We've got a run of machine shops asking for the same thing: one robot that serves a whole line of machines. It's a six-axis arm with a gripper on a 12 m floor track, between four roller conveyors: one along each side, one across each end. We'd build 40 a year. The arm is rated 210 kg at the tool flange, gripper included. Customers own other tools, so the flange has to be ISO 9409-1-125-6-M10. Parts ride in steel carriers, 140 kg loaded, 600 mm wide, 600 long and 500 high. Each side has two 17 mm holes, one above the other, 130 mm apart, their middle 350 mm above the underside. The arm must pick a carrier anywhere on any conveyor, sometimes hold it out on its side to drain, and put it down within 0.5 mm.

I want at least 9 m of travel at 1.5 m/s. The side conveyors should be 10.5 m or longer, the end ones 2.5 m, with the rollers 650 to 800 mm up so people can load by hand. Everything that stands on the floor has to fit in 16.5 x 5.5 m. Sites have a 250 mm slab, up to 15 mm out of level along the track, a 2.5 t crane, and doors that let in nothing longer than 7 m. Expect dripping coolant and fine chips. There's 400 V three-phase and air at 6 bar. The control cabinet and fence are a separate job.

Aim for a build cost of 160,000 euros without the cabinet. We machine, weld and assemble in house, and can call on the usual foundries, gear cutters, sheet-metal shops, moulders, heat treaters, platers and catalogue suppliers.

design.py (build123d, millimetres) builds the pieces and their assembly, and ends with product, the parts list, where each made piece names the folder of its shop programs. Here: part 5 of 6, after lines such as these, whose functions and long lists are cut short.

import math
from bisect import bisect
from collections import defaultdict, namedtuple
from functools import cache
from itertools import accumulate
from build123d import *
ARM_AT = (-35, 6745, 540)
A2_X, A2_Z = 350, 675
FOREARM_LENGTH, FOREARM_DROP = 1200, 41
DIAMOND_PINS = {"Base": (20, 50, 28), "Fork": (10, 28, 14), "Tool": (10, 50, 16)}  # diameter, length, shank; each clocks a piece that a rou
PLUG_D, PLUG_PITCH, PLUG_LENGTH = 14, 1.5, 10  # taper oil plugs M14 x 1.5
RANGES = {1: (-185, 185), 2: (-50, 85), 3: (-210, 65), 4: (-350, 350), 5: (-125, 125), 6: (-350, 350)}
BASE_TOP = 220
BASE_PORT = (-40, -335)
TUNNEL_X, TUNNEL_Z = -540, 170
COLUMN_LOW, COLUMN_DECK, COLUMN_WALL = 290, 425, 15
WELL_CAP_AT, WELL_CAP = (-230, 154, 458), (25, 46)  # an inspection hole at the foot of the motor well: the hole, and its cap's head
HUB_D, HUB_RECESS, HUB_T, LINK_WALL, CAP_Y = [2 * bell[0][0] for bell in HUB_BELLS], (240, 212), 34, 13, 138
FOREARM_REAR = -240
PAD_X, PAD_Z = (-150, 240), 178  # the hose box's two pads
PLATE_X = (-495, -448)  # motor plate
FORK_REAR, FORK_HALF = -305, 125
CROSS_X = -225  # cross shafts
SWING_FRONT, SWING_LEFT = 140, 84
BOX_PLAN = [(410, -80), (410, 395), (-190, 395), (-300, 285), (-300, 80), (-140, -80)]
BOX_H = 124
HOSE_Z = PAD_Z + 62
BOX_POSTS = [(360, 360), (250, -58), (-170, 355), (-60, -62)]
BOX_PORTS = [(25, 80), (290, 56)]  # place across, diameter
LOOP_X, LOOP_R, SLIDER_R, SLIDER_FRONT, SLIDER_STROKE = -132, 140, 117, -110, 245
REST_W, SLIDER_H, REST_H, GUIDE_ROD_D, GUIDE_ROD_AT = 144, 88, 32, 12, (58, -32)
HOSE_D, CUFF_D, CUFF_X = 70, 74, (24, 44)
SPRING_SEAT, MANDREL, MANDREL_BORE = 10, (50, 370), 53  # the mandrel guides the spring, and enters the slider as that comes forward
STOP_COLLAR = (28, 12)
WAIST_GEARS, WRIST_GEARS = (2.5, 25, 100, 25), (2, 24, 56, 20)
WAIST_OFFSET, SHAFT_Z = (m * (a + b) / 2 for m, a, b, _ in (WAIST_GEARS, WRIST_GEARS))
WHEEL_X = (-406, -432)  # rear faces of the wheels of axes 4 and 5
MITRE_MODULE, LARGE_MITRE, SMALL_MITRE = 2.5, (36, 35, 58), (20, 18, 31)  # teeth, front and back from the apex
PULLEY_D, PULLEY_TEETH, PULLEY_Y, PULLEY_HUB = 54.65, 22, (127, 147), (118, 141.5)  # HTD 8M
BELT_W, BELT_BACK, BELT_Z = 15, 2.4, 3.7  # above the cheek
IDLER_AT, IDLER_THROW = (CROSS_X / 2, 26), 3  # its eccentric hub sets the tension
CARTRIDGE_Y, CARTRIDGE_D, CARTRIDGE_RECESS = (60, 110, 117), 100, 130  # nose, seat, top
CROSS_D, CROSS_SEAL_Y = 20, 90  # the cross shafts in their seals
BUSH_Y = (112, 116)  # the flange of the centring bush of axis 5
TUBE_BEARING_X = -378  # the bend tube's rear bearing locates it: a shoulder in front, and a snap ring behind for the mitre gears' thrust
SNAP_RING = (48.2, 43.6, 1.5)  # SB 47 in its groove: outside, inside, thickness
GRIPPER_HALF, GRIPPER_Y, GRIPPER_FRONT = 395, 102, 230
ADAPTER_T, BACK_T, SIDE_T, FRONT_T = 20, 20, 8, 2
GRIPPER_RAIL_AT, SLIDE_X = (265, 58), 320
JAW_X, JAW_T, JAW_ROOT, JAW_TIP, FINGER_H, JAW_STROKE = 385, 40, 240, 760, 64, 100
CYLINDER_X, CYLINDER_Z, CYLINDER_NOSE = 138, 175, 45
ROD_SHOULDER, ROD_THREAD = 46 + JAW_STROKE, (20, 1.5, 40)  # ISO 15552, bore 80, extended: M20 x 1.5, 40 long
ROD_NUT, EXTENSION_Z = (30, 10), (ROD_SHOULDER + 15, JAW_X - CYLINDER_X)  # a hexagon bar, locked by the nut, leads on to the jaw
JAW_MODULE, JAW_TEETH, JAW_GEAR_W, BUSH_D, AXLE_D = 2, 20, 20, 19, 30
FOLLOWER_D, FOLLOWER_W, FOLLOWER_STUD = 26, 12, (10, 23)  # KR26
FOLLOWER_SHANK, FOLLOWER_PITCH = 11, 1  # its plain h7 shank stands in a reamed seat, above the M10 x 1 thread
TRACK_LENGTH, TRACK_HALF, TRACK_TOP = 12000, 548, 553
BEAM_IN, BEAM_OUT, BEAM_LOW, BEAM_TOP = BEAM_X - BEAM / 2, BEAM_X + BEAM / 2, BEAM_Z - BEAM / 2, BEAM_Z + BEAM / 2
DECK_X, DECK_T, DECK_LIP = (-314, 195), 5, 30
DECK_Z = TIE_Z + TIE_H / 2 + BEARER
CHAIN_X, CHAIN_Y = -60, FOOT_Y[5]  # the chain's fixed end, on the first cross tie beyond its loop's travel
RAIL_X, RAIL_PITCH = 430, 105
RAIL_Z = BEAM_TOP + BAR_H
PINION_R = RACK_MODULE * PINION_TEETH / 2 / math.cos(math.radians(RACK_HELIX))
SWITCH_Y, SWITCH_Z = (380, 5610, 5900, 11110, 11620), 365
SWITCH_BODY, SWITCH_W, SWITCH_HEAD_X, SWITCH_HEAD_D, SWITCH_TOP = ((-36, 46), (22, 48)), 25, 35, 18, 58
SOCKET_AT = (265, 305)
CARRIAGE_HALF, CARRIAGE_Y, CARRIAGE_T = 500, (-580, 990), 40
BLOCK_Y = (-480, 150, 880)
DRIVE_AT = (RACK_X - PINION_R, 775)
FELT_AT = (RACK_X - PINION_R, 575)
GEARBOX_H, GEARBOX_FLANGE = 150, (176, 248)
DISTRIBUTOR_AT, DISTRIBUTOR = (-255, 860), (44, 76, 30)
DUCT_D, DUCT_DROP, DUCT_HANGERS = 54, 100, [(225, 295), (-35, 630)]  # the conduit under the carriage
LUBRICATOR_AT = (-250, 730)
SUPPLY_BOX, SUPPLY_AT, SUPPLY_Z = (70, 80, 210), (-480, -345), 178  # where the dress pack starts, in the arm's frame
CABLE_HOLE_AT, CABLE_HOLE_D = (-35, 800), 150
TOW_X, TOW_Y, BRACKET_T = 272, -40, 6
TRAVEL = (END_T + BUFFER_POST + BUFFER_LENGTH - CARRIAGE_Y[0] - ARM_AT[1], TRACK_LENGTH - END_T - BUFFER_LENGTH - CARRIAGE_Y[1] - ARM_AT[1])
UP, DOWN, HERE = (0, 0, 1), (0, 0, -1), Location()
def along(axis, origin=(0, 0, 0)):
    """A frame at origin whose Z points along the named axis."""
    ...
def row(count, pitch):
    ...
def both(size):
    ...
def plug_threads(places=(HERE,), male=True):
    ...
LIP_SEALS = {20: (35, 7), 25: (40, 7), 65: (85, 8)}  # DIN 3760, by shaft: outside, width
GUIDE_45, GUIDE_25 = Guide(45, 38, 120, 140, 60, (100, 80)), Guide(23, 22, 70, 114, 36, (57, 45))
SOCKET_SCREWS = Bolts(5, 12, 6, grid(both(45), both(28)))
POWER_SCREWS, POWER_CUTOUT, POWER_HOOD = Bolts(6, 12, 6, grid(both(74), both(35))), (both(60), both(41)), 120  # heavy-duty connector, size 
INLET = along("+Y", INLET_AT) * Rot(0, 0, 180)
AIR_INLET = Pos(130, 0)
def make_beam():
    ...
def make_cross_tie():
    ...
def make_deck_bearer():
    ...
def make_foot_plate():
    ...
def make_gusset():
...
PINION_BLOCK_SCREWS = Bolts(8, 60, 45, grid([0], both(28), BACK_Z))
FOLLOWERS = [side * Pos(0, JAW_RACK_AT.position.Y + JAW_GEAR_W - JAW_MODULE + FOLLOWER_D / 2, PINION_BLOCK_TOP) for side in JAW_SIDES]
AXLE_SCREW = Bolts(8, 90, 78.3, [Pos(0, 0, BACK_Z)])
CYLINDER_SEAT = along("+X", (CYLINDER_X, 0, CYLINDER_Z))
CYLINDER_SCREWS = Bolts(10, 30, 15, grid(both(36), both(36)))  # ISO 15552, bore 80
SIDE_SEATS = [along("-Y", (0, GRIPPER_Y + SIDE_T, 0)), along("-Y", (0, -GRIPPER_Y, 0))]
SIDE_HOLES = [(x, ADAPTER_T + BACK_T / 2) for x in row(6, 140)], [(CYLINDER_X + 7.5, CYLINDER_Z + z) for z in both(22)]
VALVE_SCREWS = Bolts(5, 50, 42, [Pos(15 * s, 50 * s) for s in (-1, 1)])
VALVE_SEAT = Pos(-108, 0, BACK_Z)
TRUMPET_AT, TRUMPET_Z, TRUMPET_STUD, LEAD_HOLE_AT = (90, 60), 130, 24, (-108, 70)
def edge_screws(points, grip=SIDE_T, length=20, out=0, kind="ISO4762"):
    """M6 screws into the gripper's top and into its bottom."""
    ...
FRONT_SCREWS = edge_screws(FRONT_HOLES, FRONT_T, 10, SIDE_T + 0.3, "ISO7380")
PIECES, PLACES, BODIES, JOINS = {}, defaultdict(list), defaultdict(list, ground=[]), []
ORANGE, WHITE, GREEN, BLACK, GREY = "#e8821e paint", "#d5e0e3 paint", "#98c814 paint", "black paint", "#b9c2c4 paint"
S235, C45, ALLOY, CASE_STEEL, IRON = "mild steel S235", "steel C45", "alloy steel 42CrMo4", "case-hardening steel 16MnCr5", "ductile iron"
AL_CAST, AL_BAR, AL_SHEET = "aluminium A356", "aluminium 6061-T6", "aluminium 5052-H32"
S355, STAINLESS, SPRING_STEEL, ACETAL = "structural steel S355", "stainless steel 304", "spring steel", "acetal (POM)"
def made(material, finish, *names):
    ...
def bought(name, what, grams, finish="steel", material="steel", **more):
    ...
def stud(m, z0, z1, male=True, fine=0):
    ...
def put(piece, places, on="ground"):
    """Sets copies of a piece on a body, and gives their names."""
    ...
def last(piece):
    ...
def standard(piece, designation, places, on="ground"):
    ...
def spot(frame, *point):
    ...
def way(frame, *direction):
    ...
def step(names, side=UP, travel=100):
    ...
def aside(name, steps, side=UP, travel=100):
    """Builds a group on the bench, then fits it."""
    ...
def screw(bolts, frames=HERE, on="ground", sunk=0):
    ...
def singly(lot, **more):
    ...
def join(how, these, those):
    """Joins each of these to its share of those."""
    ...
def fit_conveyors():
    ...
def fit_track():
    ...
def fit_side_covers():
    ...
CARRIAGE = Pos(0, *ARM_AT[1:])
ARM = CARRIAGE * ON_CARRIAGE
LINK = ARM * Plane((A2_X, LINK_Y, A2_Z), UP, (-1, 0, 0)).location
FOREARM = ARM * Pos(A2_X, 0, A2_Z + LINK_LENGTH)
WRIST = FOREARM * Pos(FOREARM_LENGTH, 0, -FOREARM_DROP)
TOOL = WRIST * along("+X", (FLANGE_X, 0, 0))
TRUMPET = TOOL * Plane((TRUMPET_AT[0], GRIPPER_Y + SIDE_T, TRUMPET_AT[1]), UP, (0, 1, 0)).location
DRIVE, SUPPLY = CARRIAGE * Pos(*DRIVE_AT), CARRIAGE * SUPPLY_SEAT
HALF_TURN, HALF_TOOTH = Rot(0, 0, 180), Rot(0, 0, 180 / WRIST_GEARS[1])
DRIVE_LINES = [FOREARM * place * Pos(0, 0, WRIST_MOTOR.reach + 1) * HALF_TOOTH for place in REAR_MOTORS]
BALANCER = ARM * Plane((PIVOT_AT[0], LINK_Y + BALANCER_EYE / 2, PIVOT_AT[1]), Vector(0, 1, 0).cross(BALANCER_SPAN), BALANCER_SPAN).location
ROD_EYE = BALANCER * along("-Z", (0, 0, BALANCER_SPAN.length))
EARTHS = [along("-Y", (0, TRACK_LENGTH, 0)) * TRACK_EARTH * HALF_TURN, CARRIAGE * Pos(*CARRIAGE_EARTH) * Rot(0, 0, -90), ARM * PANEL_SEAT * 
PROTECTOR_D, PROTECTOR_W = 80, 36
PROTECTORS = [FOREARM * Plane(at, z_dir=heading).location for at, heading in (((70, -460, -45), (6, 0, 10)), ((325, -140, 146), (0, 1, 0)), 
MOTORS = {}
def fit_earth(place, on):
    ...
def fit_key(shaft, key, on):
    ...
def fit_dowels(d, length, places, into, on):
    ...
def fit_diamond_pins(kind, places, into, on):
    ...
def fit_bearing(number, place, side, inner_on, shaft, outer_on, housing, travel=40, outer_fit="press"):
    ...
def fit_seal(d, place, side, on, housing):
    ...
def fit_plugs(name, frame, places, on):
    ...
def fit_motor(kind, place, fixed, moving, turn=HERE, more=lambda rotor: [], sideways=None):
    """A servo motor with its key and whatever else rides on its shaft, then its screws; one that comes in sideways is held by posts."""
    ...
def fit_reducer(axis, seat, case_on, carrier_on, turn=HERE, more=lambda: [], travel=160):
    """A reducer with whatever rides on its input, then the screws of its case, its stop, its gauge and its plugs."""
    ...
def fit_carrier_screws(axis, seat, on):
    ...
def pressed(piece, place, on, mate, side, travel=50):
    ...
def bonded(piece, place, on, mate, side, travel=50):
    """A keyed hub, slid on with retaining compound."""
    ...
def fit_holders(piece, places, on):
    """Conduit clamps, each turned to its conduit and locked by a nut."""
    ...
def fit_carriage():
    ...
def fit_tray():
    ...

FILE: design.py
def fit_wrist():
    made(AL_CAST, ORANGE, "Fork", "Belt cover")
    made(IRON, ORANGE, "Swing housing")
    made(AL_CAST, ORANGE, "Gear housing", "Motor plate")
    made(ALLOY, "blackened steel", "Tool flange", "Trunnion", "Bearing cartridge", "Centring bush", "Short cross shaft", "Long cross shaft", "Input stub", "Bend tube", "Core shaft",
         "Drive shaft", "Drive stub", "Coupling sleeve", "Spline sleeve")
    made(AL_BAR, "aluminium", "Steady plate")
    made(AL_SHEET, "aluminium", "Lead bridge")
    made(S235, "steel", "Drive tube", *SPACERS)
    made(CASE_STEEL, "steel", "Wrist pinion", "Roll wheel", "Bend wheel")
    for name, size, bore, grams in (("Hollow mitre gear", LARGE_MITRE, 35, 520), ("Large mitre gear", LARGE_MITRE, 15, 660), ("Small mitre gear", SMALL_MITRE, 15, 110)):
        bought(name, f"stock Zerol mitre gear, hardened, flanks ground, module {MITRE_MODULE}, {size[0]} teeth, bore {bore} H6", grams)
    bought("Pulley", "steel timing pulley HTD 8M, 22 teeth, with hub and one flange, bore 15 H6", 290)
    bought("Belt", "high-power timing belt HTD 632-8M-15, carbon cord", 55, "black rubber", "rubber")
    bought("Snap ring", "snap ring SB 47 for bores", 4, "blackened steel", SPRING_STEEL, flexible=True)
    bought("Washer M5", "wide washer ISO 7094 M5", 4)
    bought("Motor post", f"hexagon spacer M8 x {POST_LENGTH}, male and female", 200, "zinc steel",
           threads=stud(8, 0, -WRIST_MOTOR.screws.length) + stud(8, POST_LENGTH, POST_LENGTH - WRIST_MOTOR.screws.depth, male=False))
    bought("Bridge grommet", f"grommet for a {BRIDGE_HOLE} hole in 2 mm sheet", 10, "black rubber", "rubber")
    for name, grams in (("Idler hub", 50), ("Idler wheel", 220)):
        bought(name, "toothed belt tensioner HTD 8M, 22 teeth, on a sealed needle bearing and an eccentric hub", grams)
    fore, back = way(WRIST, 1, 0, 0), way(WRIST, -1, 0, 0)
    on_axis = lambda x: WRIST * along("+X", (x, 0, 0))
    a4, a5, a6, apex = WRIST * A4_SEAT, WRIST * A5_SEAT, WRIST * A6_SEAT, WRIST * along("-X", (CROSS_X, 0, 0))
    tube, core, plate = on_axis(WHEEL_X[1]), on_axis(CORE_X), on_axis(PLATE_X[0])
    sides = [WRIST * place for place in CARTRIDGES]

    def turn_mitre():
        return [fit_key(on_axis(0), cross_keys(SMALL_MITRE)[0], "a6 input"), bonded("Small mitre gear", on_axis(0), "a6 input", "A6 reducer input-1", back)]

    def through_shafts():
        return [step(put("Bend tube", tube, "a5 tube"), back, 200),
                fit_bearing(6807, a4 * Pos(0, 0, -19), fore, "a5 tube", "Bend tube-1", "fork", "A4 reducer case-1"),
                step(put("Hollow mitre spacer", apex * Pos(0, 0, LARGE_MITRE[2]), "a5 tube"), fore, 40),
                fit_key(tube, TUBE_KEYS[1], "a5 tube"), pressed("Hollow mitre gear", apex, "a5 tube", "Bend tube-1", fore),
                step(put("Core shaft", core, "a6 motor"), back, 230),
                fit_bearing(6802, tube * Pos(0, 0, TUBE_LENGTH - 5), fore, "a6 motor", "Core shaft-1", "a5 tube", "Bend tube-1"),
                step(put("Core spacer", apex * Pos(0, 0, SMALL_MITRE[2]), "a6 motor"), fore, 40),
                fit_key(core, CORE_KEYS[1], "a6 motor"), pressed("Small mitre gear", apex, "a6 motor", "Core shaft-1", fore)]

    swing = [step(put("Swing housing", WRIST, "swing")), *fit_plugs("Flush plug", WRIST, SWING_PLUGS, "swing"), *fit_reducer(6, a6, "swing", "tool", more=turn_mitre),
             step(put("Tool flange", carrier_face(6, a6), "tool"), fore), fit_carrier_screws(6, a6, "tool"), *fit_reducer(5, a5, "swing", "fork"),
             fit_bearing(6912, sides[2] * Pos(0, 0, SWING_LEFT - TRUNNION_SEAT[1]), sides[2], "fork", "Trunnion-1", "swing", "Swing housing-1"),
             fit_seal(TRUNNION_D, sides[2] * Pos(0, 0, SWING_LEFT - LIP_SEALS[TRUNNION_D][1]), sides[2], "swing", "Swing housing-1")]
    hub = WRIST * along("-Y")
    steps = [step(put("Fork", WRIST, "fork")), *fit_plugs("Flush plug", WRIST, FORK_PLUGS, "fork"), *fit_reducer(4, a4, "fork", "forearm", more=through_shafts), *aside("swing", swing, fore, 230),
             step(put("Centring bush", hub, "fork"), hub, 40), fit_seal(CROSS_D, hub * Pos(0, 0, BUSH_Y[1] - LIP_SEALS[CROSS_D][1]), hub, "fork", "Centring bush-1")]
    pulleys = {}
    for side, on, holder_name, size in zip(sides, ("a5 cross", "a6 cross", "a6 hub"), ("Bearing cartridge", "Bearing cartridge", "Trunnion"), (LARGE_MITRE, SMALL_MITRE, SMALL_MITRE)):
        shaft_name, mitre = ("Short cross shaft", "Large mitre") if size is LARGE_MITRE else ("Long cross shaft", "Small mitre")
        (housing,), (shaft,) = put(holder_name, side, "fork"), put(shaft_name, side, on)
        inward = way(side, *DOWN)
        bench = [step([housing]), fit_bearing(6002, side * Pos(0, 0, CARTRIDGE_Y[0]), inward, on, shaft, "fork", housing), fit_seal(CROSS_D, side * Pos(0, 0, CROSS_SEAL_Y), side, "fork", housing),
                 step([shaft], side, 130), fit_bearing(6204, side * Pos(0, 0, CARTRIDGE_Y[2] - BEARINGS[6204][2]), side, on, shaft, "fork", housing, 50),
                 step(put(f"{mitre} spacer", side * Pos(0, 0, size[2]), on), inward, 50), fit_key(side, cross_keys(size)[0], on), pressed(f"{mitre} gear", side, on, shaft, inward)]
        steps += [*aside(on, bench, side, 130), screw(CARTRIDGE_SCREWS, side, "fork"), fit_key(side, cross_keys(size)[1], on)]
        pulleys[on] = (side, on, shaft)
    (shaft,) = join("press", put("Input stub", hub, "a5 input"), ["A5 reducer input-1"])
    steps += [fit_diamond_pins("Fork", [hub * p * Pos(0, 0, BUSH_Y[1] - 28) for p in A5_DOWELS], "A5 reducer carrier-1", "fork"), fit_carrier_screws(5, a5, "fork"),
              *aside("a5 stub", [step([shaft]), fit_key(hub, cross_keys(LARGE_MITRE)[0], "a5 input")], hub, 120), fit_key(hub, cross_keys(LARGE_MITRE)[1], "a5 input")]
    pulleys["a5 input"] = (hub, "a5 input", shaft)
    for cheek, (*pair, idler) in zip(CHEEKS, (("a5 cross", "a5 input", "a5 idler"), ("a6 cross", "a6 hub", "a6 idler"))):
        face, post = WRIST * cheek, WRIST * cheek * Pos(*IDLER_AT)
        for side, on, shaft in (pulleys[name] for name in pair):
            steps += [pressed("Pulley", side, on, shaft, face), step(put("Washer M5", side * Pos(0, 0, PULLEY_HUB[1]), on), face, 20), screw(PULLEY_SCREW, side, on)]
        steps += [step(put("Belt", face * Pos(0, 0, BELT_Z), "fork"), face, 30), step(put("Idler hub", post, "fork") + put("Idler wheel", post, idler), face, 30), screw(IDLER_SCREW, post, "fork"),
                  step(put("Belt cover", face, "fork"), face, 50), screw(BELT_COVER_SCREWS, face, "fork")]
    steps += [step(put("Gear housing", on_axis(PLATE_X[1]), "forearm"), back, 160), fit_carrier_screws(4, a4, "forearm"), *fit_plugs("Flush plug", on_axis(PLATE_X[1]), HOUSING_PLUGS, "forearm"),
              fit_key(on_axis(WHEEL_X[0]), (60, 16, 10), "a4 input"), bonded("Roll wheel", on_axis(WHEEL_X[0]), "a4 input", "A4 reducer input-1", back, 90),
              fit_bearing(6807, on_axis(TUBE_BEARING_X), back, "a5 tube", "Bend tube-1", "a4 input", "A4 reducer input-1", 100, "glue"),
              step(join("snap", put("Snap ring", on_axis(TUBE_BEARING_X - SNAP_RING[2]), "a4 input"), ["A4 reducer input-1"]), back),
              step(put("Bend wheel spacer", tube * Pos(0, 0, WRIST_GEARS[3]), "a5 tube"), back),
              fit_key(tube, TUBE_KEYS[0], "a5 tube"), pressed("Bend wheel", tube, "a5 tube", "Bend tube-1", back, 60),
              fit_key(core, CORE_KEYS[0], "a6 motor"), pressed("Coupling sleeve", core, "a6 motor", "Core shaft-1", back)]
    bench = [step(put("Motor plate", plate, "forearm")), fit_dowels(10, PLATE_DOWEL, [plate * p * Pos(0, 0, -DOWEL_PROUD) for p in WRIST_DOWELS], ["Motor plate-1"], "forearm"),
             step(join("press", standard("O-ring", "ORING {}x{}".format(*O_RING), plate * Pos(0, 0, sum(O_RING_GROOVE[1:]) / 2), "forearm"), ["Motor plate-1"]), fore, 30)]  # stretched into its groove
    rear_seat, front_seat = PLATE_Z + PLATE_SEATS[0] - BEARINGS[6005][2], PLATE_Z + PLATE_T + PLATE_PILOT - PLATE_SEATS[1]
    for line, on, pinion in zip(DRIVE_LINES, ("a4 motor", "a5 motor"), (along("-Z", (0, 0, DRIVE_SHAFT)), Pos(0, 0, DRIVE_SHAFT - PINION_LENGTH))):
        (shaft,), (stub,) = put("Drive shaft", line, on), put("Drive stub", line, on)
        span = join("glue", join("glue", put("Drive tube", line, on), [shaft]), [stub])  # anaerobic retaining compound
        balanced = [step([shaft]), fit_bearing(6005, line * Pos(0, 0, rear_seat), fore, on, shaft, "forearm", "Motor plate-1", 130),
                    fit_bearing(6804, line * along("-Z", (0, 0, STEADY_Z)), back, on, shaft, "forearm", "Steady plate-1", 60), step(span, back, 50), step([stub], back, 50)]
        bench += [fit_seal(25, line * along("-Z", (0, 0, front_seat - 1)), fore, "forearm", "Motor plate-1"),
                  fit_bearing(6005, line * Pos(0, 0, front_seat), fore, on, shaft, "forearm", "Motor plate-1"),
                  *aside(f"{on} shaft", balanced, back, 130), step(put("Pinion spacer", line * along("-Z", (0, 0, DRIVE_SHAFT - PINION_LENGTH)), on), fore, 60),
                  fit_key(line, DRIVE_KEY, on), pressed("Wrist pinion", line * pinion, on, shaft, fore, 60)]
    posts, on = WRIST_MOTOR.screws, "forearm"
    steady = plate * along("-Z", (0, 0, STEADY_Z - PLATE_Z))
    bridge = steady * Pos(0, 0, STEADY_T + POST_LENGTH)
    return [*steps, *aside("motor plate", bench, back, 120), screw(PLATE_SCREWS, plate, on), *fit_motor("Wrist", plate, on, "a6 motor", sideways=way(WRIST, 0, 200, 0)),
            step(put("Motor post", posts.at(steady * Pos(0, 0, -POST_LENGTH)).places, on), back, 30), step(put("Steady plate", steady, on), back, 740),
            screw(posts._replace(places=[p for p in posts.places if p.position.X > 0]), steady, on), step(put("Motor post", BRIDGE_SCREWS.at(steady * Pos(0, 0, STEADY_T)).places, on), back, 30),
            step(put("Lead bridge", bridge, on), back, 30), screw(BRIDGE_SCREWS, bridge, on), step(put("Bridge grommet", bridge * Pos(BRIDGE_X, 0, HOOD_T), on), back, 30)]


def fit_connector_plate():
    made(S235, GREY, "Connector plate")
    made(AL_BAR, GREY, "Button cover")
    made(ACETAL, "black plastic", "Brake button")
    bought("Button clip", "retaining washer DIN 6799, size 6", 0.4, "blackened steel", SPRING_STEEL, flexible=True)
    made("FR4", "green plastic", "Brake board")
    bought("Board spacer", "hexagon spacer M3 x 20, male and female", 4, "brass", "brass", threads=stud(3, 0, PANEL_T) + stud(3, -BOARD_GAP, 8 - BOARD_GAP, male=False))
    bought("Resolver converter", "resolver-to-digital converter module, 8 channels, 24 V 12 W, EtherCAT", 650, GREY, "aluminium")
    on, seat = "carriage", ARM * PANEL_SEAT
    board, (power, data) = seat * Pos(0, BOARD_Y, -BOARD_GAP - BOARD[2]), [seat * p for p in PANEL_SOCKETS]
    buttons, clips = [], []
    for body, p in BUTTON_BODIES.items():
        buttons += put("Brake button", seat * p, body)
        clips += join("snap", put("Button clip", seat * p * Pos(0, 0, -BUTTON_CLIP[2]) * Rot(0, 0, 90), body), buttons[-1:])
    bench = [step(put("Connector plate", seat, on)), step(buttons, seat, 20), step(clips, way(seat, 0, -1, 0), 15), step(put("Socket", data, on), seat, 40), screw(SOCKET_SCREWS, data, on), *fit_earth(EARTHS[2], on),
             step(put("Power socket", power, on), seat, 40), screw(POWER_SCREWS, power, on),
             step(put("Button cover", seat * BUTTON_COVER_SEAT, on), seat, 20), screw(BUTTON_COVER_SCREWS, seat * BUTTON_COVER_SEAT, on),
             step(put("Board spacer", BOARD_SCREWS.at(seat * Pos(0, BOARD_Y, 0)).places, on), way(seat, *DOWN), 20), step(put("Brake board", board, on), way(seat, *DOWN), 30),
             screw(BOARD_SCREWS, board * along("-Z", (0, 0, BOARD[2])), on)]
    return [step(put("Resolver converter", ARM * CONVERTER_SEAT, on), DOWN, 320), screw(CONVERTER_SCREWS, ARM * CONVERTER_SEAT, on), *aside("connector plate", bench, seat, 60), screw(PANEL_SCREWS, seat, on)]


def fit_hose_box():
    made(AL_SHEET, ORANGE, "Box floor", "Box hood")
    made(AL_BAR, "aluminium", "Box post", "Slider rest", "Hose guide")
    made(STAINLESS, "steel", "Guide rod")
    made(ACETAL, "white plastic", "Hose slider", "Spring mandrel")
    made(SPRING_STEEL, "steel", "Return spring")
    bought("Branch box", "harness distribution box with keyed sockets, 830 V, 70 A for axis 3 and 40 A for the wrist", 600, GREY, "aluminium", threads=BRANCH_SCREWS.threads())
    bought("Stop collar", "shaft collar {} x {} x {}".format(GUIDE_ROD_D, *STOP_COLLAR), 45, threads=COLLAR_SCREW.threads())
    bought("Conduit clip", f"rubber-lined clip DIN 3016, {LOOM_D} x 15", 20, "zinc steel")
    on, line = "forearm", FOREARM * HOSE_LINE
    posts, clips, rods = [FOREARM * Pos(x, y, PAD_Z + BOX_FLOOR_T) for x, y in BOX_POSTS], [FOREARM * p for p in CLIPS], [line * p for p in GUIDE_RODS]
    floor = [step(put("Box floor", FOREARM * Pos(0, 0, PAD_Z), on)), step(put("Box post", posts, on)), screw(POST_SCREW._replace(grip=BOX_FLOOR_T), [p * along("-Z") for p in posts], on),
             step(put("Slider rest", line, on)), screw(REST_SCREWS, line, on), step(put("Hose guide", line, on)), screw(HOSE_GUIDE_SCREWS, line, on),
             step(put("Conduit clip", clips, on), DOWN), screw(CLIP_SCREW, clips, on), step(put("Branch box", FOREARM * BRANCH_SEAT, on), DOWN), screw(BRANCH_SCREWS, FOREARM * BRANCH_SEAT, on)]
    slider = [step(put("Hose slider", FOREARM * SLIDER_SEAT, "hose slider")), step(put("Return spring", line * Pos(0, 0, SLIDER_FRONT - SPRING_SEAT), on), line), step(put("Spring mandrel", line, on), line, 380)]
    collars = [p * Pos(0, 0, SLIDER_FRONT + SLIDER_STROKE) for p in rods]
    steps = [*aside("box floor", floor), screw(PAD_SCREWS, FOREARM, on), *aside("hose slider", slider, UP, 150), screw(MANDREL_SCREW, line, on),
             step(put("Stop collar", collars, on)), step(put("Guide rod", rods, on), line, 560), screw(GUIDE_ROD_SCREW, rods, on), screw(COLLAR_SCREW, collars, on),
             step(put("Box hood", FOREARM * along("-Z", (0, 0, PAD_Z + BOX_H)), on), UP, 150), screw(POST_SCREW, [p * Pos(0, 0, BOX_H - BOX_FLOOR_T - HOOD_T) for p in posts], on)]
    for name, (y, d) in zip(("Wide grommet", "Narrow grommet"), BOX_PORTS):
        bought(name, f"grommet for a {d} hole in 2 mm sheet", d // 3, "#b8631a plastic", "rubber")
        steps.append(step(put(name, FOREARM * along("+X", (BOX_PLAN[0][0], y, HOSE_Z)), on), line, 30))
    return steps

def fit_arm():
    made(IRON, ORANGE, "Base", "Column", "Link arm")
    made(AL_CAST, ORANGE, "Forearm")
    made(AL_CAST, ORANGE, "Elbow cap")
    made(AL_BAR, "aluminium", "Cable tube")
    made(ALLOY, "zinc steel", "Balancer pin")
    made(ALLOY, ORANGE, "Drag ring")
    made(CASE_STEEL, "steel", "Waist wheel", "Waist pinion")
    balancer = "hydropneumatic balancing cylinder 64/30 x 305, two accumulators at 100 bar, gauge, needle-bearing eyes"
    bought("Balancer cylinder", balancer, 26000, WHITE)
    bought("Balancer rod", balancer, 4000, "chrome")
    for name, post, grams in (("Twin holder", HOLDER_STUD, 420), ("Tail holder", HOLDER_STUD, 420), ("Short holder", HOLDER_STUD, 260), ("Long holder", LONG_HOLDER_STUD, 780)):
        bought(name, f"conduit clamp 46 on an M{post.m} post of class 8.8, {name.split()[0].lower()}", grams, WHITE, threads=stud(post.m, 18, -post.length))
    bought("Tube seal", "V-ring VL-110, NBR", 15, "black rubber", "rubber")
    bought("Wrist socket", "keyed hybrid connector for a servo motor and its resolver, 830 V 40 A, bulkhead housing and side-entry hood", 280, ORANGE, "aluminium")
    bought("Breather", f"filler and breather plug M{PLUG_D} x {PLUG_PITCH} taper, with a valve that opens at 0.2 bar", 70, "zinc steel", threads=plug_threads())
    bought("Well cap", f"blanking grommet for a {WELL_CAP[0]} hole", 18, "#d5e0e3 plastic", "rubber")
    vent, *ports = (place for place, _ in COLUMN_PLUGS)
    a1, a2, a3, motor = ARM * A1_SEAT, ARM * A2_SEAT, FOREARM * A3_SEAT, ARM * A1_MOTOR
    right = way(ARM, 0, -1, 0)
    fitting = lambda piece, frame, place, on: step(put(piece, frame * place, on), frame * place, 30)
    pin = lambda seat, on: [step(put("Balancer pin", seat, on), seat, 60), screw(PIN_SCREW, seat, on)]

    def waist_wheel():
        return [fit_key(a1, (130, 22, -87), "a1 input"), pressed("Waist wheel", a1 * Pos(0, 0, -100), "a1 input", "A1 reducer input-1", UP)]

    def waist_pinion(rotor):
        return [bonded("Waist pinion", motor * Pos(0, 0, 33), "a1 motor", rotor[0], DOWN)]

    steps = [step(put("Column", ARM, "column")), fitting("Breather", ARM, vent, "column"), *fit_plugs("Filler plug", ARM, ports, "column"),
             pressed("Well cap", ARM * WELL_CAP_SEAT, "column", "Column-1", ARM * WELL_CAP_SEAT),
             pressed("Cable tube", ARM * Pos(0, 0, COLUMN_DECK), "column", "Column-1", UP, 600), pressed("Tube seal", ARM * Pos(0, 0, COLUMN_LOW + 100), "column", "Cable tube-1", DOWN, 220),
             *fit_reducer(1, a1, "column", "carriage", more=waist_wheel, travel=240), step(put("Drag ring", ARM * Pos(0, 0, BASE_TOP), "drag ring"), DOWN),
             step(put("Base", ARM, "carriage"), DOWN), fit_carrier_screws(1, a1, "carriage"),
             *fit_connector_plate(), *fit_motor("Main", motor, "column", "a1 motor", more=waist_pinion),
             *fit_reducer(2, a2, "column", "link", HALF_TURN), *fit_motor("Arm", ARM * A2_MOTOR, "column", "a2 input")]
    link = [step(put("Link arm", LINK, "link")), step(put("Balancer cylinder", BALANCER, "balancer") + put("Balancer rod", ROD_EYE, "balancer rod"), LINK * LEVER_SEAT), *pin(LINK * LEVER_SEAT, "link")]
    steps += [*aside("link", link, right, 250), fit_carrier_screws(2, a2, "link"), *pin(ARM * PIVOT_SEAT, "column")]
    forearm = [step(put("Forearm", FOREARM, "forearm")), *aside("wrist", fit_wrist(), way(ARM, 1, 0, 0), 1000), *singly(screw(WRIST_SCREWS, FOREARM * WRIST_SEAT, "forearm")), *fit_reducer(3, a3, "forearm", "link", HALF_TURN)]
    steps += [*aside("forearm", forearm, way(ARM, 0, 1, 0)), fit_carrier_screws(3, a3, "link"), pressed("Elbow cap", LINK * HUBS[1] * Pos(0, 0, CAP_Y), "link", "Link arm-1", right, 70),
              *fit_motor("Arm", FOREARM * A3_MOTOR, "forearm", "a3 input")]
    for place, line, on in zip(REAR_MOTORS, DRIVE_LINES, ("a4 motor", "a5 motor")):
        steps += fit_motor("Wrist", FOREARM * place, "forearm", on, HALF_TOOTH, lambda rotor: [bonded("Spline sleeve", line, on, rotor[0], line)])
    return steps + [*(fitting("Short holder", FOREARM, p, "forearm") for p in FOREARM_HOLDERS), *fit_hose_box(),
                    fitting("Wrist socket", FOREARM, PORT_SEAT, "forearm"), screw(PORT_SCREWS, FOREARM * PORT_SEAT, "forearm"),
                    *(fitting(name, ARM, p, "column") for name, p in COLUMN_HOLDERS.items()),
                    *fit_holders("Twin holder", [LINK * p for p in LINK_HOLDERS], "link")]


def fit_gripper():
    made(AL_BAR, "#cfd9d8 paint", "Gripper adapter", "Gripper back", "Gripper side", "Jaw slide", "Jaw", "Cylinder bracket")
    made(AL_SHEET, "#cfd9d8 paint", "Gripper front")
    made(C45, "blackened steel", "Jaw rack", "Pinion axle")
    made(C45, "zinc steel", "Rod extension")
    made(CASE_STEEL, "steel", "Jaw pinion")
    made(AL_BAR, "aluminium", "Pinion block")
    made(ACETAL, "#cfd9d8 plastic", "Jaw pad")
    made(ALLOY, "blackened steel", "Grip pin")
    cylinder = "pneumatic cylinder ISO 15552, 80 x 100, 6 bar, with two piston sensors"
    bought("Air cylinder", cylinder, 2900, "aluminium", "aluminium", threads=CYLINDER_SCREWS.threads())
    bought("Piston rod", cylinder, 1900, "chrome", threads=stud(ROD_THREAD[0], ROD_SHOULDER, ROD_SHOULDER + ROD_THREAD[2], fine=ROD_THREAD[1]))
    bought("Jaw rail", "profile rail for rollers, size 25 x 236", 760)
    bought("Jaw block", "flanged roller guide block, size 25 long, static pitch moment 990 Nm", 800, threads=JAW_BLOCK_SCREWS.at(Pos(0, 0, GUIDE_25.top)).threads())
    follower = "cam follower KR26, sealed, C0 6 kN, shank 10 h7 with M10 x 1"
    bought("Follower stud", follower, 30, threads=stud(FOLLOWER_STUD[0], -FOLLOWER_SHANK - 1, -FOLLOWER_STUD[1], fine=FOLLOWER_PITCH))
    bought("Follower roller", follower, 32)
    bought("Valve", "5/2 solenoid valve 24 V 3 W with check valve and pressure switch", 480, "black plastic", "aluminium")
    bought("Pinion bush", "sintered bronze bush 15 x 19 x 20", 15, "bronze", "sintered bronze")
    bought("Washer M8", "wide washer ISO 7093 M8", 6)
    bought("Hose trumpet", "dress-pack ball holder and trumpet NW70 on an M12 post", 1500, WHITE, "PA6", threads=stud(12, 0, -TRUMPET_STUD))
    on, fore, rails = "tool", way(TOOL), [TOOL * p for p in GRIPPER_RAILS]
    pinion, barrel = TOOL * Pos(0, 0, SLIDE_Z + 20), TOOL * CYLINDER_SEAT
    steps = [fit_diamond_pins("Tool", [TOOL * TOOL_DOWEL * Pos(0, 0, -DIAMOND_PINS["Tool"][2]) * Rot(0, 0, 90)], "Tool flange-1", on), step(put("Gripper adapter", TOOL, on), fore), step(put("Gripper back", TOOL, on), fore), screw(TOOL_SCREWS, TOOL, on),
             step(put("Jaw rail", rails, on), fore), screw(JAW_RAIL_SCREWS, rails, on), step(put("Valve", TOOL * VALVE_SEAT, on), fore), screw(VALVE_SCREWS, TOOL * VALVE_SEAT, on),
             step(put("Pinion block", TOOL, on), fore), step(put("Pinion axle", TOOL * Pos(0, 0, BACK_Z), on), fore), screw(PINION_BLOCK_SCREWS, TOOL, on),
             *(step(put("Follower stud", TOOL * p, on) + put("Follower roller", TOOL * p, name), fore) for p, name in zip(FOLLOWERS, ("left roller", "right roller"))),
             *aside("jaw pinion", [step(put("Jaw pinion", pinion, "jaw pinion")), pressed("Pinion bush", pinion, "jaw pinion", "Jaw pinion-1", fore)], fore),
             step(put("Washer M8", TOOL * Pos(0, 0, BACK_Z + AXLE_SCREW.grip - 2), on), fore), screw(AXLE_SCREW, TOOL, on)]
    jaws = list(zip((TOOL * side for side in JAW_SIDES), ("left jaw", "right jaw")))
    for side, jaw in jaws:
        steps += [step(put("Jaw block", [side * p for p in JAW_BLOCKS], jaw), way(side, 1, 0, 0), 140), step(put("Jaw slide", side, jaw), fore), screw(SLIDE_SCREWS, side, jaw),
                  step(put("Jaw rack", side * JAW_RACK_AT, jaw), fore), screw(JAW_RACK_SCREWS, side * JAW_RACK_AT, jaw),
                  fit_dowels(6, 35, [side * JAW_RACK_AT * JAW_RACK_DOWEL * Pos(0, 0, JAW_GEAR_W - 35)], [last("Jaw slide")], jaw)]
    bench = [step(put("Air cylinder", barrel, on) + put("Piston rod", barrel, "left jaw")), step(put("Cylinder bracket", barrel, on), barrel, 280), screw(CYLINDER_SCREWS, barrel, on),
             step(standard("Rod nut", "ISO4035 M20x1.5", barrel * Pos(0, 0, EXTENSION_Z[0] - ROD_NUT[1]), "left jaw"), barrel, 40), step(put("Rod extension", barrel, "left jaw"), barrel, 40)]
    top, bottom = edge_screws(SIDE_HOLES[0] + SIDE_HOLES[1])
    steps += [step(put("Gripper side", TOOL * SIDE_SEATS[1], on), DOWN), *aside("air cylinder", bench, fore, 150), screw(bottom, TOOL, on), step(put("Gripper side", TOOL * SIDE_SEATS[0], on)), screw(top, TOOL, on)]
    for side, jaw in jaws:
        finger, pad = put("Jaw", side, jaw), side * JAW_PAD_SEAT
        pins, inward = [pad * p for p in GRIP_PINS], way(pad, *DOWN)
        steps += [step(finger, pad), screw(JAW_SCREWS, side, jaw), step(put("Jaw pad", pad, jaw), inward), *singly(screw(JAW_PAD_SCREWS, pad, jaw), travel=50),
                  step(put("Grip pin", pins, jaw), inward), step(put("Washer M8", [p * GRIP_PIN_WASHER for p in pins], jaw), pad), screw(GRIP_PIN_SCREW, pins, jaw)]
    inside = TRUMPET * along("-Z", (0, 0, -SIDE_T))
    steps += [step(put("Hose trumpet", TRUMPET, on), UP, 30), step(standard("Washer M12", "ISO7089 M12", inside, on), DOWN, 20), step(standard("Nut M12", "ISO4032 M12", inside * Pos(0, 0, 2.5), on), DOWN, 16)]
    return steps + [screw(ROD_SCREW, TOOL, "left jaw"), step(put("Gripper front", TOOL, on), fore), *(screw(s, TOOL, on) for s in FRONT_SCREWS)]


ORDER = [*fit_track(), *fit_carriage(), *fit_side_covers(), *aside("arm", fit_arm(), UP, 500), *singly(screw(BASE_BOLTS, ARM, "carriage"), travel=220), *fit_gripper(), *fit_tray(), *fit_conveyors()]


# ---------------------------------------------------------------- joints and gearing

def hinge(name, on, frame, moves=None, **more):
    return {"name": name, "type": "hinge", "on": on, "moves": moves or name, "at": spot(frame), "axis": way(frame), **more}


def slide(name, on, frame, travel, moves=None):
    return {**hinge(name, on, frame, moves), "type": "slide", "range": travel}


def couple(follows, drive, ratio, *between, **more):
    return {"follows": follows, "drive": drive, "ratio": ratio, "between": between, **more}


def drive(joint, rotor, rated, peak, speed, **more):
    return {"joint": joint, "by": MOTORS[rotor], "rated": rated, "peak": peak, "speed": speed, "brake": True, **more}


JOINTS = [
    slide("track", "ground", along("+Y", (RAIL_X, ARM_AT[1], RAIL_Z + 30)), TRAVEL, "carriage"),
    hinge("a1", "carriage", ARM * Pos(0, 0, COLUMN_LOW), "column", range=RANGES[1]),
    hinge("a2", "column", ARM * along("+Y", (A2_X, -100, A2_Z)), "link", range=RANGES[2]),
    hinge("a3", "link", FOREARM * along("+Y", (0, -115, 0)), "forearm", range=RANGES[3]),
    hinge("a4", "forearm", WRIST * along("+X", (FORK_REAR, 0, 0)), "fork", range=RANGES[4]),
    hinge("a5", "fork", WRIST * along("+Y"), "swing", range=RANGES[5]),
    hinge("a6", "swing", WRIST * A6_SEAT, "tool", range=RANGES[6]),
    slide("left jaw", "tool", TOOL * along("-X", (SLIDE_X, GRIPPER_RAIL_AT[1], BACK_Z + 15)), [0, JAW_STROKE]),
    slide("right jaw", "tool", TOOL * along("+X", (-SLIDE_X, GRIPPER_RAIL_AT[1], BACK_Z + 15)), [0, JAW_STROKE]),
    hinge("jaw pinion", "tool", TOOL * Pos(0, 0, SLIDE_Z + 30)),
    *(hinge(name, "tool", TOOL * p * Pos(0, 0, FOLLOWER_W / 2)) for name, p in zip(("left roller", "right roller"), FOLLOWERS)),
    hinge("track pinion", "carriage", DRIVE),
    hinge("track motor", "carriage", DRIVE * Pos(0, 0, GEARBOX_H)),
    hinge("felt pinion", "carriage", CARRIAGE * Pos(*FELT_AT, PINION_Z)),
    hinge("a1 input", "column", ARM * Pos(0, 0, COLUMN_LOW)),
    hinge("drag ring", "carriage", ARM * Pos(0, 0, BASE_TOP + DRAG_RING[2] / 2), range=both(DRAG_SWING)),
    hinge("a1 motor", "column", ARM * Pos(-WAIST_OFFSET, 0, COLUMN_DECK)),
    hinge("a2 input", "column", ARM * A2_SEAT),
    hinge("a3 input", "forearm", FOREARM * A3_SEAT),
    hinge("a4 input", "forearm", WRIST * along("+X", (FORK_REAR, 0, 0))),
    hinge("a4 motor", "forearm", WRIST * along("+X", (PLATE_X[1], 0, SHAFT_Z))),
    hinge("a5 input", "fork", WRIST * A5_SEAT),
    hinge("a5 cross", "fork", WRIST * CARTRIDGES[0] * Pos(0, 0, CARTRIDGE_Y[1])),
    hinge("a5 tube", "fork", WRIST * along("+X", (FORK_REAR, 0, 0))),
    hinge("a5 motor", "forearm", WRIST * along("+X", (PLATE_X[1], 0, -SHAFT_Z))),
    hinge("a6 input", "swing", WRIST * A6_SEAT),
    hinge("a6 hub", "swing", WRIST * CARTRIDGES[2] * Pos(0, 0, CARTRIDGE_Y[1])),  # runs in the fork's trunnion, on axis 5; its angle is counted from the swing housing
    hinge("a6 cross", "fork", WRIST * CARTRIDGES[1] * Pos(0, 0, CARTRIDGE_Y[1])),
    hinge("a6 motor", "fork", WRIST * along("+X", (PLATE_X[0], 0, 0))),  # its stator is on the forearm, on axis 4; its angle is counted from the fork
    *(hinge(name, "fork", WRIST * cheek * Pos(*IDLER_AT, 10)) for name, cheek in zip(("a5 idler", "a6 idler"), CHEEKS)),
    hinge("balancer", "column", BALANCER * along("+Y"), range=[-16, 18]),
    slide("balancer rod", "balancer", BALANCER * Pos(0, 0, 420), [-5, 272]),
    # The hose draws the slider out: it gives 490, and axes 4 and 6 together need 480 for 350 degrees each way. While the dress pack is fitted,
    # the controller bends axis 5 no more than 60 degrees toward the side where the trumpet stands; with axis 6 turned away it has its whole range.
    slide("hose slider", "forearm", FOREARM * HOSE_LINE * GUIDE_RODS[0] * Pos(0, 0, LOOP_X), [0, SLIDER_STROKE]),
    *(slide(name, "carriage", ARM * PANEL_SEAT * p, [-BUTTON_PRESS, 0]) for name, p in BUTTON_BODIES.items()),
]
PINION_RATE = math.degrees(1 / PINION_R)
WRIST_STAGE = -WRIST_GEARS[2] / WRIST_GEARS[1]
COUPLES = [
    # Both pinions run along all eleven racks; the one under them as drawn is named
    couple("track pinion", "track", -PINION_RATE, "Track pinion-1", "Rack-7"),
    couple("felt pinion", "track", -PINION_RATE, "Felt pinion-1", "Rack-7"),
    couple("track motor", "track pinion", 8, "Gearbox input-1", "Gearbox output-1", unit=True),
    *(couple(f"a{axis} input", f"a{axis}", unit.ratio, f"A{axis} reducer input-1", f"A{axis} reducer {'carrier' if axis in (2, 6) else 'case'}-1", unit=True) for axis, unit in REDUCERS.items()),
    couple("a1 motor", "a1 input", -WAIST_GEARS[2] / WAIST_GEARS[1], "Waist pinion-1", "Waist wheel-1"),
    couple("a4 motor", "a4 input", WRIST_STAGE, "Wrist pinion-1", "Roll wheel-1"),
    {"follows": "a5 cross", "drive": "a5 input", "between": ["Pulley-1", "Pulley-2"], "belt": "Belt-1"},
    couple("a5 tube", "a5 cross", 1, "Hollow mitre gear-1", "Large mitre gear-1"),
    couple("a5 motor", "a5 tube", WRIST_STAGE, "Wrist pinion-2", "Bend wheel-1"),
    {"follows": "a5 idler", "drive": "a5 input", "between": ["Idler wheel-1", "Pulley-2"], "belt": "Belt-1"},
    couple("a6 hub", "a6 input", -1, "Small mitre gear-4", "Small mitre gear-1"),
    {"follows": "a6 cross", "drive": "a6 hub", "between": ["Pulley-3", "Pulley-4"], "belt": "Belt-2"},
    {"follows": "a6 idler", "drive": "a6 hub", "between": ["Idler wheel-2", "Pulley-4"], "belt": "Belt-2"},
    couple("a6 motor", "a6 cross", 1, "Small mitre gear-2", "Small mitre gear-3"),
    couple("jaw pinion", "left jaw", math.degrees(1 / 20), "Jaw pinion-1", "Jaw rack-1"),
    couple("right jaw", "jaw pinion", math.radians(20), "Jaw rack-2", "Jaw pinion-1"),
    *({"follows": f"{side} roller", "drive": f"{side} jaw", "between": [f"Follower roller-{k}", f"Jaw rack-{k}"], "friction": True} for k, side in ((1, "left"), (2, "right"))),
]
DRIVES = [
    drive("track", "track motor", 4100, 9000, 1500),
    drive("a1", "a1 motor", 4900, 12000, 123),
    drive("a2", "a2 input", 6000, 15000, 115),
    drive("a3", "a3 input", 4900, 10000, 112),
    drive("a4", "a4 motor", 1400, 2500, 179),
    drive("a5", "a5 motor", 1400, 2500, 172, **{"with": "a4"}),
    drive("a6", "a6 motor", 700, 1300, 219, **{"with": "a5"}),
    {"joint": "left jaw", "by": ["Air cylinder-1", "Piston rod-1"], "rated": 2700, "peak": 3000, "speed": 200},  # closing and opening; the racks give each jaw half
]


# ---------------------------------------------------------------- cables and hoses

def lead(d, finish, *runs):
    """A cable through runs of (body, frame, points); a point may end in the axis of its frame that the cable follows there."""
    stops = [(on, frame, p) for on, frame, *points in runs for p in points]
    places = [Vector(spot(frame, *p[:3])) for _, frame, p in stops]
    chords = [(b - a).normalized() for a, b in zip(places, places[1:])]
    ways = [way(frame * along(p[3])) if p[3:] else [round(v, 4) for v in (a + b).normalized()] for (_, frame, p), a, b in zip(stops, chords[:1] + chords, chords + chords[-1:])]
    return {"d": d, "finish": finish, "through": [[on, list(place), heading] for (on, _, _), place, heading in zip(stops, places, ways)]}

def lay_cables():
    power, signal, conduit, pale, air = "black rubber", "grey plastic", "black rubber", "#c4cfcc plastic", "#c4cfcc plastic"
    moving_x, loop_y, inlet_y = TOW_X - 34, 3550, TRACK_LENGTH - 14
    (hole_x, hole_y), (drive_x, drive_y), socket_z = CABLE_HOLE_AT, DRIVE_AT, MAIN_MOTOR.sockets
    arm_socket, (switch_rear, switch_front), switch_z = ARM_MOTOR.frame / 2 + 12, SWITCH_BODY[0], SWITCH_Z + sum(SWITCH_BODY[1]) / 2
    socket_out, panel_in = MAIN_MOTOR.frame / 2 + 12, TUNNEL_X + 14 - PANEL_T
    rings = [("forearm", place, *((0, 0, z, "+Z") for z in both(PROTECTOR_W / 2))) for place in PROTECTORS]
    supply_x, (branch_x, branch_y, branch_z) = SUPPLY_BOX[0] / 2, (size / 2 for size in BRANCH_BOX)
    pairs = [(11, power, 1), (8, signal, -1)]  # each motor's power-and-brake lead and its resolver lead

    def riser(x, y):
        """Out of the conduit that comes up through the carriage."""
        return ("carriage", CARRIAGE, (hole_x + x, hole_y + y, 30, "+Z"))

    def grease_line(k, s, y):
        """Steel tube from the distributor through the cable hole and along the carriage's underside to a guide block"""
        x, cross, side, z = 5 * k - 96, 430 + 5 * k * s, s * 342 + 5 * (k % 3 - 1), -CARRIAGE_T - 3
        on, to = (1, "+Y") if y > cross else (-1, "-Y")
        out = "+X" if s > 0 else "-X"
        return lead(4, "zinc steel", ("carriage", CARRIAGE, (DISTRIBUTOR_AT[0] + DISTRIBUTOR[0] / 2, DISTRIBUTOR_AT[1] - 25 + 6 * k, 15, "+X"), (x - 30, hole_y + 26 + 4 * k, 15), (x, hole_y + 22, -15, "-Z"), (x, hole_y - 8, z, "-Y"),
                                      (x, cross + 25, z, "-Y"), (x + 25 * s, cross, z, out), (side - 25 * s, cross, z, out), (side, cross + 25 * on, z, to), (side, y - 25 * on, z - 7, to), (s * (RAIL_X - GUIDE_45.block_w / 2), y, z - 7, out)))

    def up_the_tube(x, y):
        return ("column", ARM, (x, y, COLUMN_DECK - 20, "+Z"), (x, y, COLUMN_DECK + 10, "+Z"))

    def into_the_tube(x, y):
        return ("carriage", ARM, (-300, y, 95), (x - 150, y, 45, "+X"), (x, y, BASE_TOP - 25, "+Z"))

    def up_the_link(k):
        return [("link", LINK * place, (0, *HOLDER_RINGS["Twin holder"][1 - k], "+X")) for place in LINK_HOLDERS]

    def round_the_tail(k, *before):
        """Through the column's clamps, with a point before each."""
        return [run for point, (name, place) in zip(before, COLUMN_HOLDERS.items()) for run in (("column", ARM, point), ("column", ARM * place, (0, *HOLDER_RINGS[name][k], "+X")))]

    cables = [lead(50, "black plastic", ("ground", HERE, (SOCKET_AT[0], inlet_y, SOCKET_AT[1], "-Y"), (245, inlet_y - 220, CHAIN_Z - 4, "-Y"), (CHAIN_X, inlet_y - 1400, CHAIN_Z - 4, "-Y"),
                                         (CHAIN_X, CHAIN_Y + 55, CHAIN_Z - 4, "-Y"))),  # the feed, which lies still in the trough
              lead(50, "black plastic", ("ground", HERE, (CHAIN_X, CHAIN_Y - 55, CHAIN_Z - 4, "-Y"), (CHAIN_X, loop_y, CHAIN_Z - 4, "-Y"), ((CHAIN_X + moving_x) / 2, loop_y - 150, CHAIN_Z - 4, "+X"),
                                         (moving_x, loop_y, CHAIN_Z - 4, "+Y")), ("carriage", HERE, (moving_x, ARM_AT[1] + TOW_Y - 55, CHAIN_Z - 4, "+Y"))),  # the energy chain
              lead(5, signal, ("ground", HERE, (SOCKET_AT[0] - 24, inlet_y, SOCKET_AT[1] - 15, "-Y"), (190, inlet_y - 50, 292, "-X"), (-285, inlet_y - 50, 292, "-X"), (5.5 - BEAM_IN, inlet_y - 60, DECK_Z, "+Z"),
                               (-305, inlet_y - 130, SWITCH_Z - 10, "-Y"), (-300, SWITCH_Y[-1] + switch_front, switch_z, "-Y"))),
              *(lead(5, signal, ("ground", HERE, (-300, a + switch_front, switch_z, "+Y"), (-305, a + 135, DECK_Z + DECK_T + 3, "+Y"), (-305, b - 135, DECK_Z + DECK_T + 3, "+Y"), (-300, b + switch_rear, switch_z, "+Y"))) for a, b in zip(SWITCH_Y, SWITCH_Y[1:])),
              *(lead(d, finish, ("ground", INLET, (start, 0, z, "-Z"), (x - 10, 95, -105 - x / 2)), ("ground", HERE, (-95, inlet_y - 290 - x / 2, 301), (90, inlet_y - 385 - x / 4, 292), (210, inlet_y - 470, CHAIN_Z - 4)))
                for d, finish, start, x, z in ((24, signal, 30, 30, -14), (18, signal, -10, -10, -14), (14, power, -42, -42, -14), (12, air, AIR_INLET.position.X, -72, -22))),  # from the power socket into the feed
              lead(DUCT_D, conduit, ("carriage", CARRIAGE, (moving_x, TOW_Y + 55, CHAIN_Z - 1 - ARM_AT[2], "+Y")), *(("carriage", CARRIAGE * p, (0, 0, DUCT_DROP, "+X")) for p in HANGERS), riser(0, 0)),
              *(lead(d, signal, riser(11 * s, 0), ("carriage", ARM * PANEL_SEAT * PANEL_SOCKETS[0], (28 * s, 0, POWER_HOOD, "-Z"))) for d, s in ((24, 1), (18, -1))),  # axes 1 to 3; axes 4 to 6 and the brakes
              lead(10, signal, riser(0, -19), ("carriage", ARM * PANEL_SEAT * PANEL_SOCKETS[1], (0, 0, 180, "-Z"), (0, 0, 50, "-Z"))),
              lead(5, signal, riser(-20, 11), ("carriage", CARRIAGE, (-90, hole_y, 65), (LUBRICATOR_AT[0] + 50, LUBRICATOR_AT[1] + 25, 55, "-X"))),
              lead(6, air, ("carriage", CARRIAGE, (LUBRICATOR_AT[0] + 10, LUBRICATOR_AT[1] + 50, 70, "+Y"), (DISTRIBUTOR_AT[0] + 10, DISTRIBUTOR_AT[1] - 12, DISTRIBUTOR[2], "-Z"))),
              lead(6, air, ("carriage", CARRIAGE, (DISTRIBUTOR_AT[0] + DISTRIBUTOR[0] / 2, DISTRIBUTOR_AT[1] - 32, 24, "+X"), (-175, 770, 12, "-Y"), (-90, 675, 5, "+X"), (100, 620, 8), (FELT_AT[0] - 7, FELT_AT[1], 17, "+X"))),
              *(grease_line(k, s, BLOCK_Y[n]) for k, (s, n) in enumerate(((-1, 2), (-1, 1), (-1, 0), (1, 0), (1, 1), (1, 2)))),
              *(lead(d, finish, riser(*at), ("carriage", ARM, (-730, -80, 95 + 6 * s), (-640, -215, 135 + 8 * s)), ("carriage", SUPPLY, (-supply_x - 12, -18 * s, SUPPLY_Z, "+X")))
                for d, finish, s, at in ((12, air, 1, (-12, -16)), (7, signal, -1, (-5, -23))))]  # air, and fieldbus with 24 V, for the gripper
    for d, finish, s in pairs:
        source = [("carriage", ARM, (panel_in, 25, TUNNEL_Z, "+X"))] if s > 0 else [("carriage", ARM * CONVERTER_SEAT, (13, 22, 44, "+Z"))]
        cables += [lead(14 if s > 0 else d, finish, riser(-6 * s, 18), ("carriage", CARRIAGE, (hole_x + 45, drive_y + 25 * s, 230, "+Z"), (drive_x - socket_out, drive_y + 25 * s, GEARBOX_H + socket_z, "+X"))),
                   lead(d, finish, *source, into_the_tube(-38, 7 * s), up_the_tube(-38, 7 * s),
                        ("column", ARM, (-42, 7 * s, 630, "+Z"), (-100, 12 * s, 690, "-X"), (-255, 25 * s, 690, "-X"), (-298, 25 * s, 650, "-Z"), (-WAIST_OFFSET - socket_out, 25 * s, COLUMN_DECK + socket_z, "+X"))),
                   lead(d, finish, *source, into_the_tube(38, 7 * s), up_the_tube(38, 7 * s),
                        ("column", ARM, (42, 7 * s, 630, "+Z"), (48, 70, 705 + 8 * s), (105, 180, A2_Z + 25 * s), (A2_X - arm_socket, A2_MOTOR.position.Y + ARM_MOTOR.sockets, A2_Z + 25 * s, "+X")))]
        loom, tail = ("forearm", FOREARM * CLIPS[-1], (30, 6 * s, CLIP_Z, "+X")), FOREARM_REAR - WRIST_MOTOR.length - 14
        bridge_x = FOREARM_LENGTH + PLATE_X[0] + STEADY_Z - PLATE_Z - STEADY_T - POST_LENGTH
        cables += [lead(d, finish, ("forearm", FOREARM * PORT_SEAT, (0, 6 * s, -10, "-Z")),
                        ("forearm", FOREARM, (bridge_x, BRIDGE_X, 6 * s - FOREARM_DROP, "+X"), (FOREARM_LENGTH + PLATE_X[0] - WRIST_MOTOR.length - 14, 25 * s, -FOREARM_DROP, "+X"))),
                   lead(d, finish, loom, ("forearm", FOREARM, (-305 + 8 * s, 190, 95, "-Z"), (-215, A3_MOTOR.position.Y + ARM_MOTOR.sockets, 25 * s, "+X"), (-arm_socket, A3_MOTOR.position.Y + ARM_MOTOR.sockets, 25 * s, "+X"))),
                   *(lead(d, finish, loom, ("forearm", FOREARM, (tail, 88 + 20 * s, z + 7 * s, "-X"), (tail - 42, 44 + 22 * s, z, "-Y"), (tail, 25 * s, z, "+X"))) for z in (SHAFT_Z - FOREARM_DROP, -SHAFT_Z - FOREARM_DROP))]
    cables.append(lead(18, conduit, ("forearm", FOREARM * BRANCH_SEAT, (-branch_x, -36, -branch_z, "-X")), ("forearm", FOREARM, (228, -105, 90)), ("forearm", FOREARM * PORT_SEAT, (-10, 32, 20, "-Y"))))
    cables.append(lead(LOOM_D, pale, ("forearm", FOREARM * BRANCH_SEAT, (0, branch_y, -CLIP_Z, "+Y")), *(("forearm", FOREARM * p, (0, 0, CLIP_Z, "+X")) for p in CLIPS), ("forearm", FOREARM * CLIPS[-1], (30, 0, CLIP_Z, "+X"))))
    board = ARM * PANEL_SEAT * Pos(0, BOARD_Y, -BOARD_GAP - BOARD[2])
    cables += [lead(8, signal, ("carriage", ARM, (panel_in, -22, TUNNEL_Z + 10, "+X"), (panel_in + 60, -40, TUNNEL_Z + 45, "+Z")), ("carriage", board, (*BOARD_INLET, 0, "+Z"))),
               *(lead(4, signal, ("carriage", board, (x, BOARD_OUTLET_Y, 0, "-Z")), ("carriage", ARM, (panel_in + 38, x * 0.7, TUNNEL_Z + 22, "-Z"), (panel_in, x * 0.4, TUNNEL_Z - 16, "-X"))) for x in row(6, BUTTON_PITCH)),
               lead(10, signal, ("carriage", ARM * PANEL_SEAT * PANEL_SOCKETS[1], (-20, 0, -14, "-Z")), ("carriage", ARM, (-450, -50, 170, "+Z")), ("carriage", ARM * CONVERTER_SEAT, (-39, 22, 44, "-Z"))),
               lead(12, signal, ("carriage", ARM * CONVERTER_SEAT, (-39, -22, 44, "+Z")), ("carriage", ARM, (panel_in, 10, TUNNEL_Z + 8, "-X")))]
    harness = lead(CONDUIT_D, conduit, ("carriage", ARM, (panel_in, -8, TUNNEL_Z, "+X")), into_the_tube(0, -24), up_the_tube(0, -24), ("column", ARM, (-15, 0, 660)),
                   *round_the_tail(0, (-125, 115, 745), (-450, 135, 495), (-385, -290, 455)), ("link", LINK, (-150, -235, 190)), *up_the_link(0),
                   rings[0], ("forearm", FOREARM, (245, -375, 115)), rings[1], ("forearm", FOREARM * BRANCH_SEAT, (0, -branch_y, -branch_z, "+Y")))
    port = ("carriage", ARM * Plane((*BASE_PORT, 130), z_dir=(6, 4, -7)).location, (0, 0, 0, "+Z"))
    loop, cuff = (("hose slider", FOREARM * SLIDER_SEAT, *points) for points in (((0, LOOP_R, 0, "-X"), (-LOOP_R, 0, 0, "-Y"), (0, -LOOP_R, 0, "+X"), (CUFF_X[0], -LOOP_R, 0, "+X")), [(x, -LOOP_R, 0, "+X") for x in CUFF_X]))
    dress_pack = [lead(CONDUIT_D, pale, ("carriage", SUPPLY, (6 - supply_x, 0, SUPPLY_Z, "+X"), (supply_x + 12, 0, SUPPLY_Z, "+X")), ("carriage", ARM, (-190, -360, 190, "+X")), port),
                  lead(CONDUIT_D, conduit, port, ("carriage", ARM, (75, -210, 45), (45, -35, 65), (0, 24, BASE_TOP - 25, "+Z")), up_the_tube(0, 24), ("column", ARM, (-25, 45, 610)),
                       *round_the_tail(1, (-135, 185, 710), (-480, 170, 520), (-410, -330, 495)), ("link", LINK, (-130, -305, 100)), *up_the_link(1),
                       rings[2], ("forearm", FOREARM, (370, -400, 115)), rings[3], ("forearm", FOREARM * FOREARM_HOLDERS[0], (0, 0, HOLDER_Z, "+X"))),
                  lead(CONDUIT_D, pale, ("forearm", FOREARM * FOREARM_HOLDERS[0], (0, 0, HOLDER_Z, "+X")), ("forearm", FOREARM * FOREARM_HOLDERS[1], (0, 0, HOLDER_Z, "+X")),
                       ("forearm", FOREARM, (440, 280, -190), (570, 340, -40, "+Z"), (555, 305, 150), (BOX_PLAN[0][0], BOX_PORTS[1][0], HOSE_Z, "-X")), loop),
                  lead(CUFF_D, "black plastic", cuff),
                  lead(HOSE_D, "#e8821e plastic", cuff, ("forearm", FOREARM, (BOX_PLAN[0][0], BOX_PORTS[0][0], HOSE_Z, "+X")), ("tool", TRUMPET, (-60, 0, TRUMPET_Z, "+X"), (90, 0, TRUMPET_Z, "+X")))]
    valve_x, valve_z = LEAD_HOLE_AT
    for d, finish, s in ((10, air, 1), (7, signal, -1)):
        cables += [lead(d, finish, ("tool", TRUMPET, (90, 12 * s, TRUMPET_Z - 28, "+X"), (175, 12 * s, TRUMPET_Z - 28, "+X")),
                        ("tool", TOOL, (15, 190, 295 + 8 * s, "-X"), (valve_x + 30 - 7 * s, 195, 160), (valve_x - 6 * s, GRIPPER_Y + 25, valve_z, "-Y"), (valve_x - 6 * s, 82, valve_z, "-Y"))),
                   lead(8, air, ("tool", TOOL, (valve_x, 44 * s, BACK_Z + VALVE_SCREWS.grip, "+Z"), (valve_x - 5, 78 * s, CYLINDER_Z - 35), (-15 + 85 * s, 84 * s, CYLINDER_Z, "+X"), (24 + 85 * s, 47 * s, CYLINDER_Z, "-Y" if s > 0 else "+Y")))]
    sensors = lead(4, signal, ("tool", TOOL, (valve_x + 24, 0, BACK_Z + 30, "+X"), (valve_x + 55, 0, CYLINDER_Z - 47, "+Z")))
    green, into_lug = "#8fae2a plastic", (28, 0, 4.5, "-X")
    earths = [lead(6, green, ("ground", HERE, (SOCKET_AT[0] - 28, inlet_y, SOCKET_AT[1] + 20, "-Y"), (236, inlet_y - 35, 345), (205, inlet_y - 25, 368)), ("ground", EARTHS[0], into_lug)),
              lead(6, green, riser(-23, 4), ("carriage", EARTHS[1], (90, 60, 70), into_lug)),
              lead(6, green, riser(-22, -8), ("carriage", EARTHS[2], (45, -45, 205), (75, 0, 45, "-Z"), into_lug))]
    return [*cables, harness, *dress_pack, *(lead(PROTECTOR_D, pale, run) for run in rings), sensors, *earths]


def copies(name, piece):
    return [place * piece for place in PLACES[name]]


if __name__ == "__main__":
    assembly = Compound(children=[
        *copies("Beam", make_beam()),  # Beam
        *copies("Cross tie", make_cross_tie()),  # Cross tie
        *copies("Deck bearer", make_deck_bearer()),  # Deck bearer
        *copies("Foot plate", make_foot_plate()),  # Foot plate
        *copies("Gusset", make_gusset()),  # Gusset
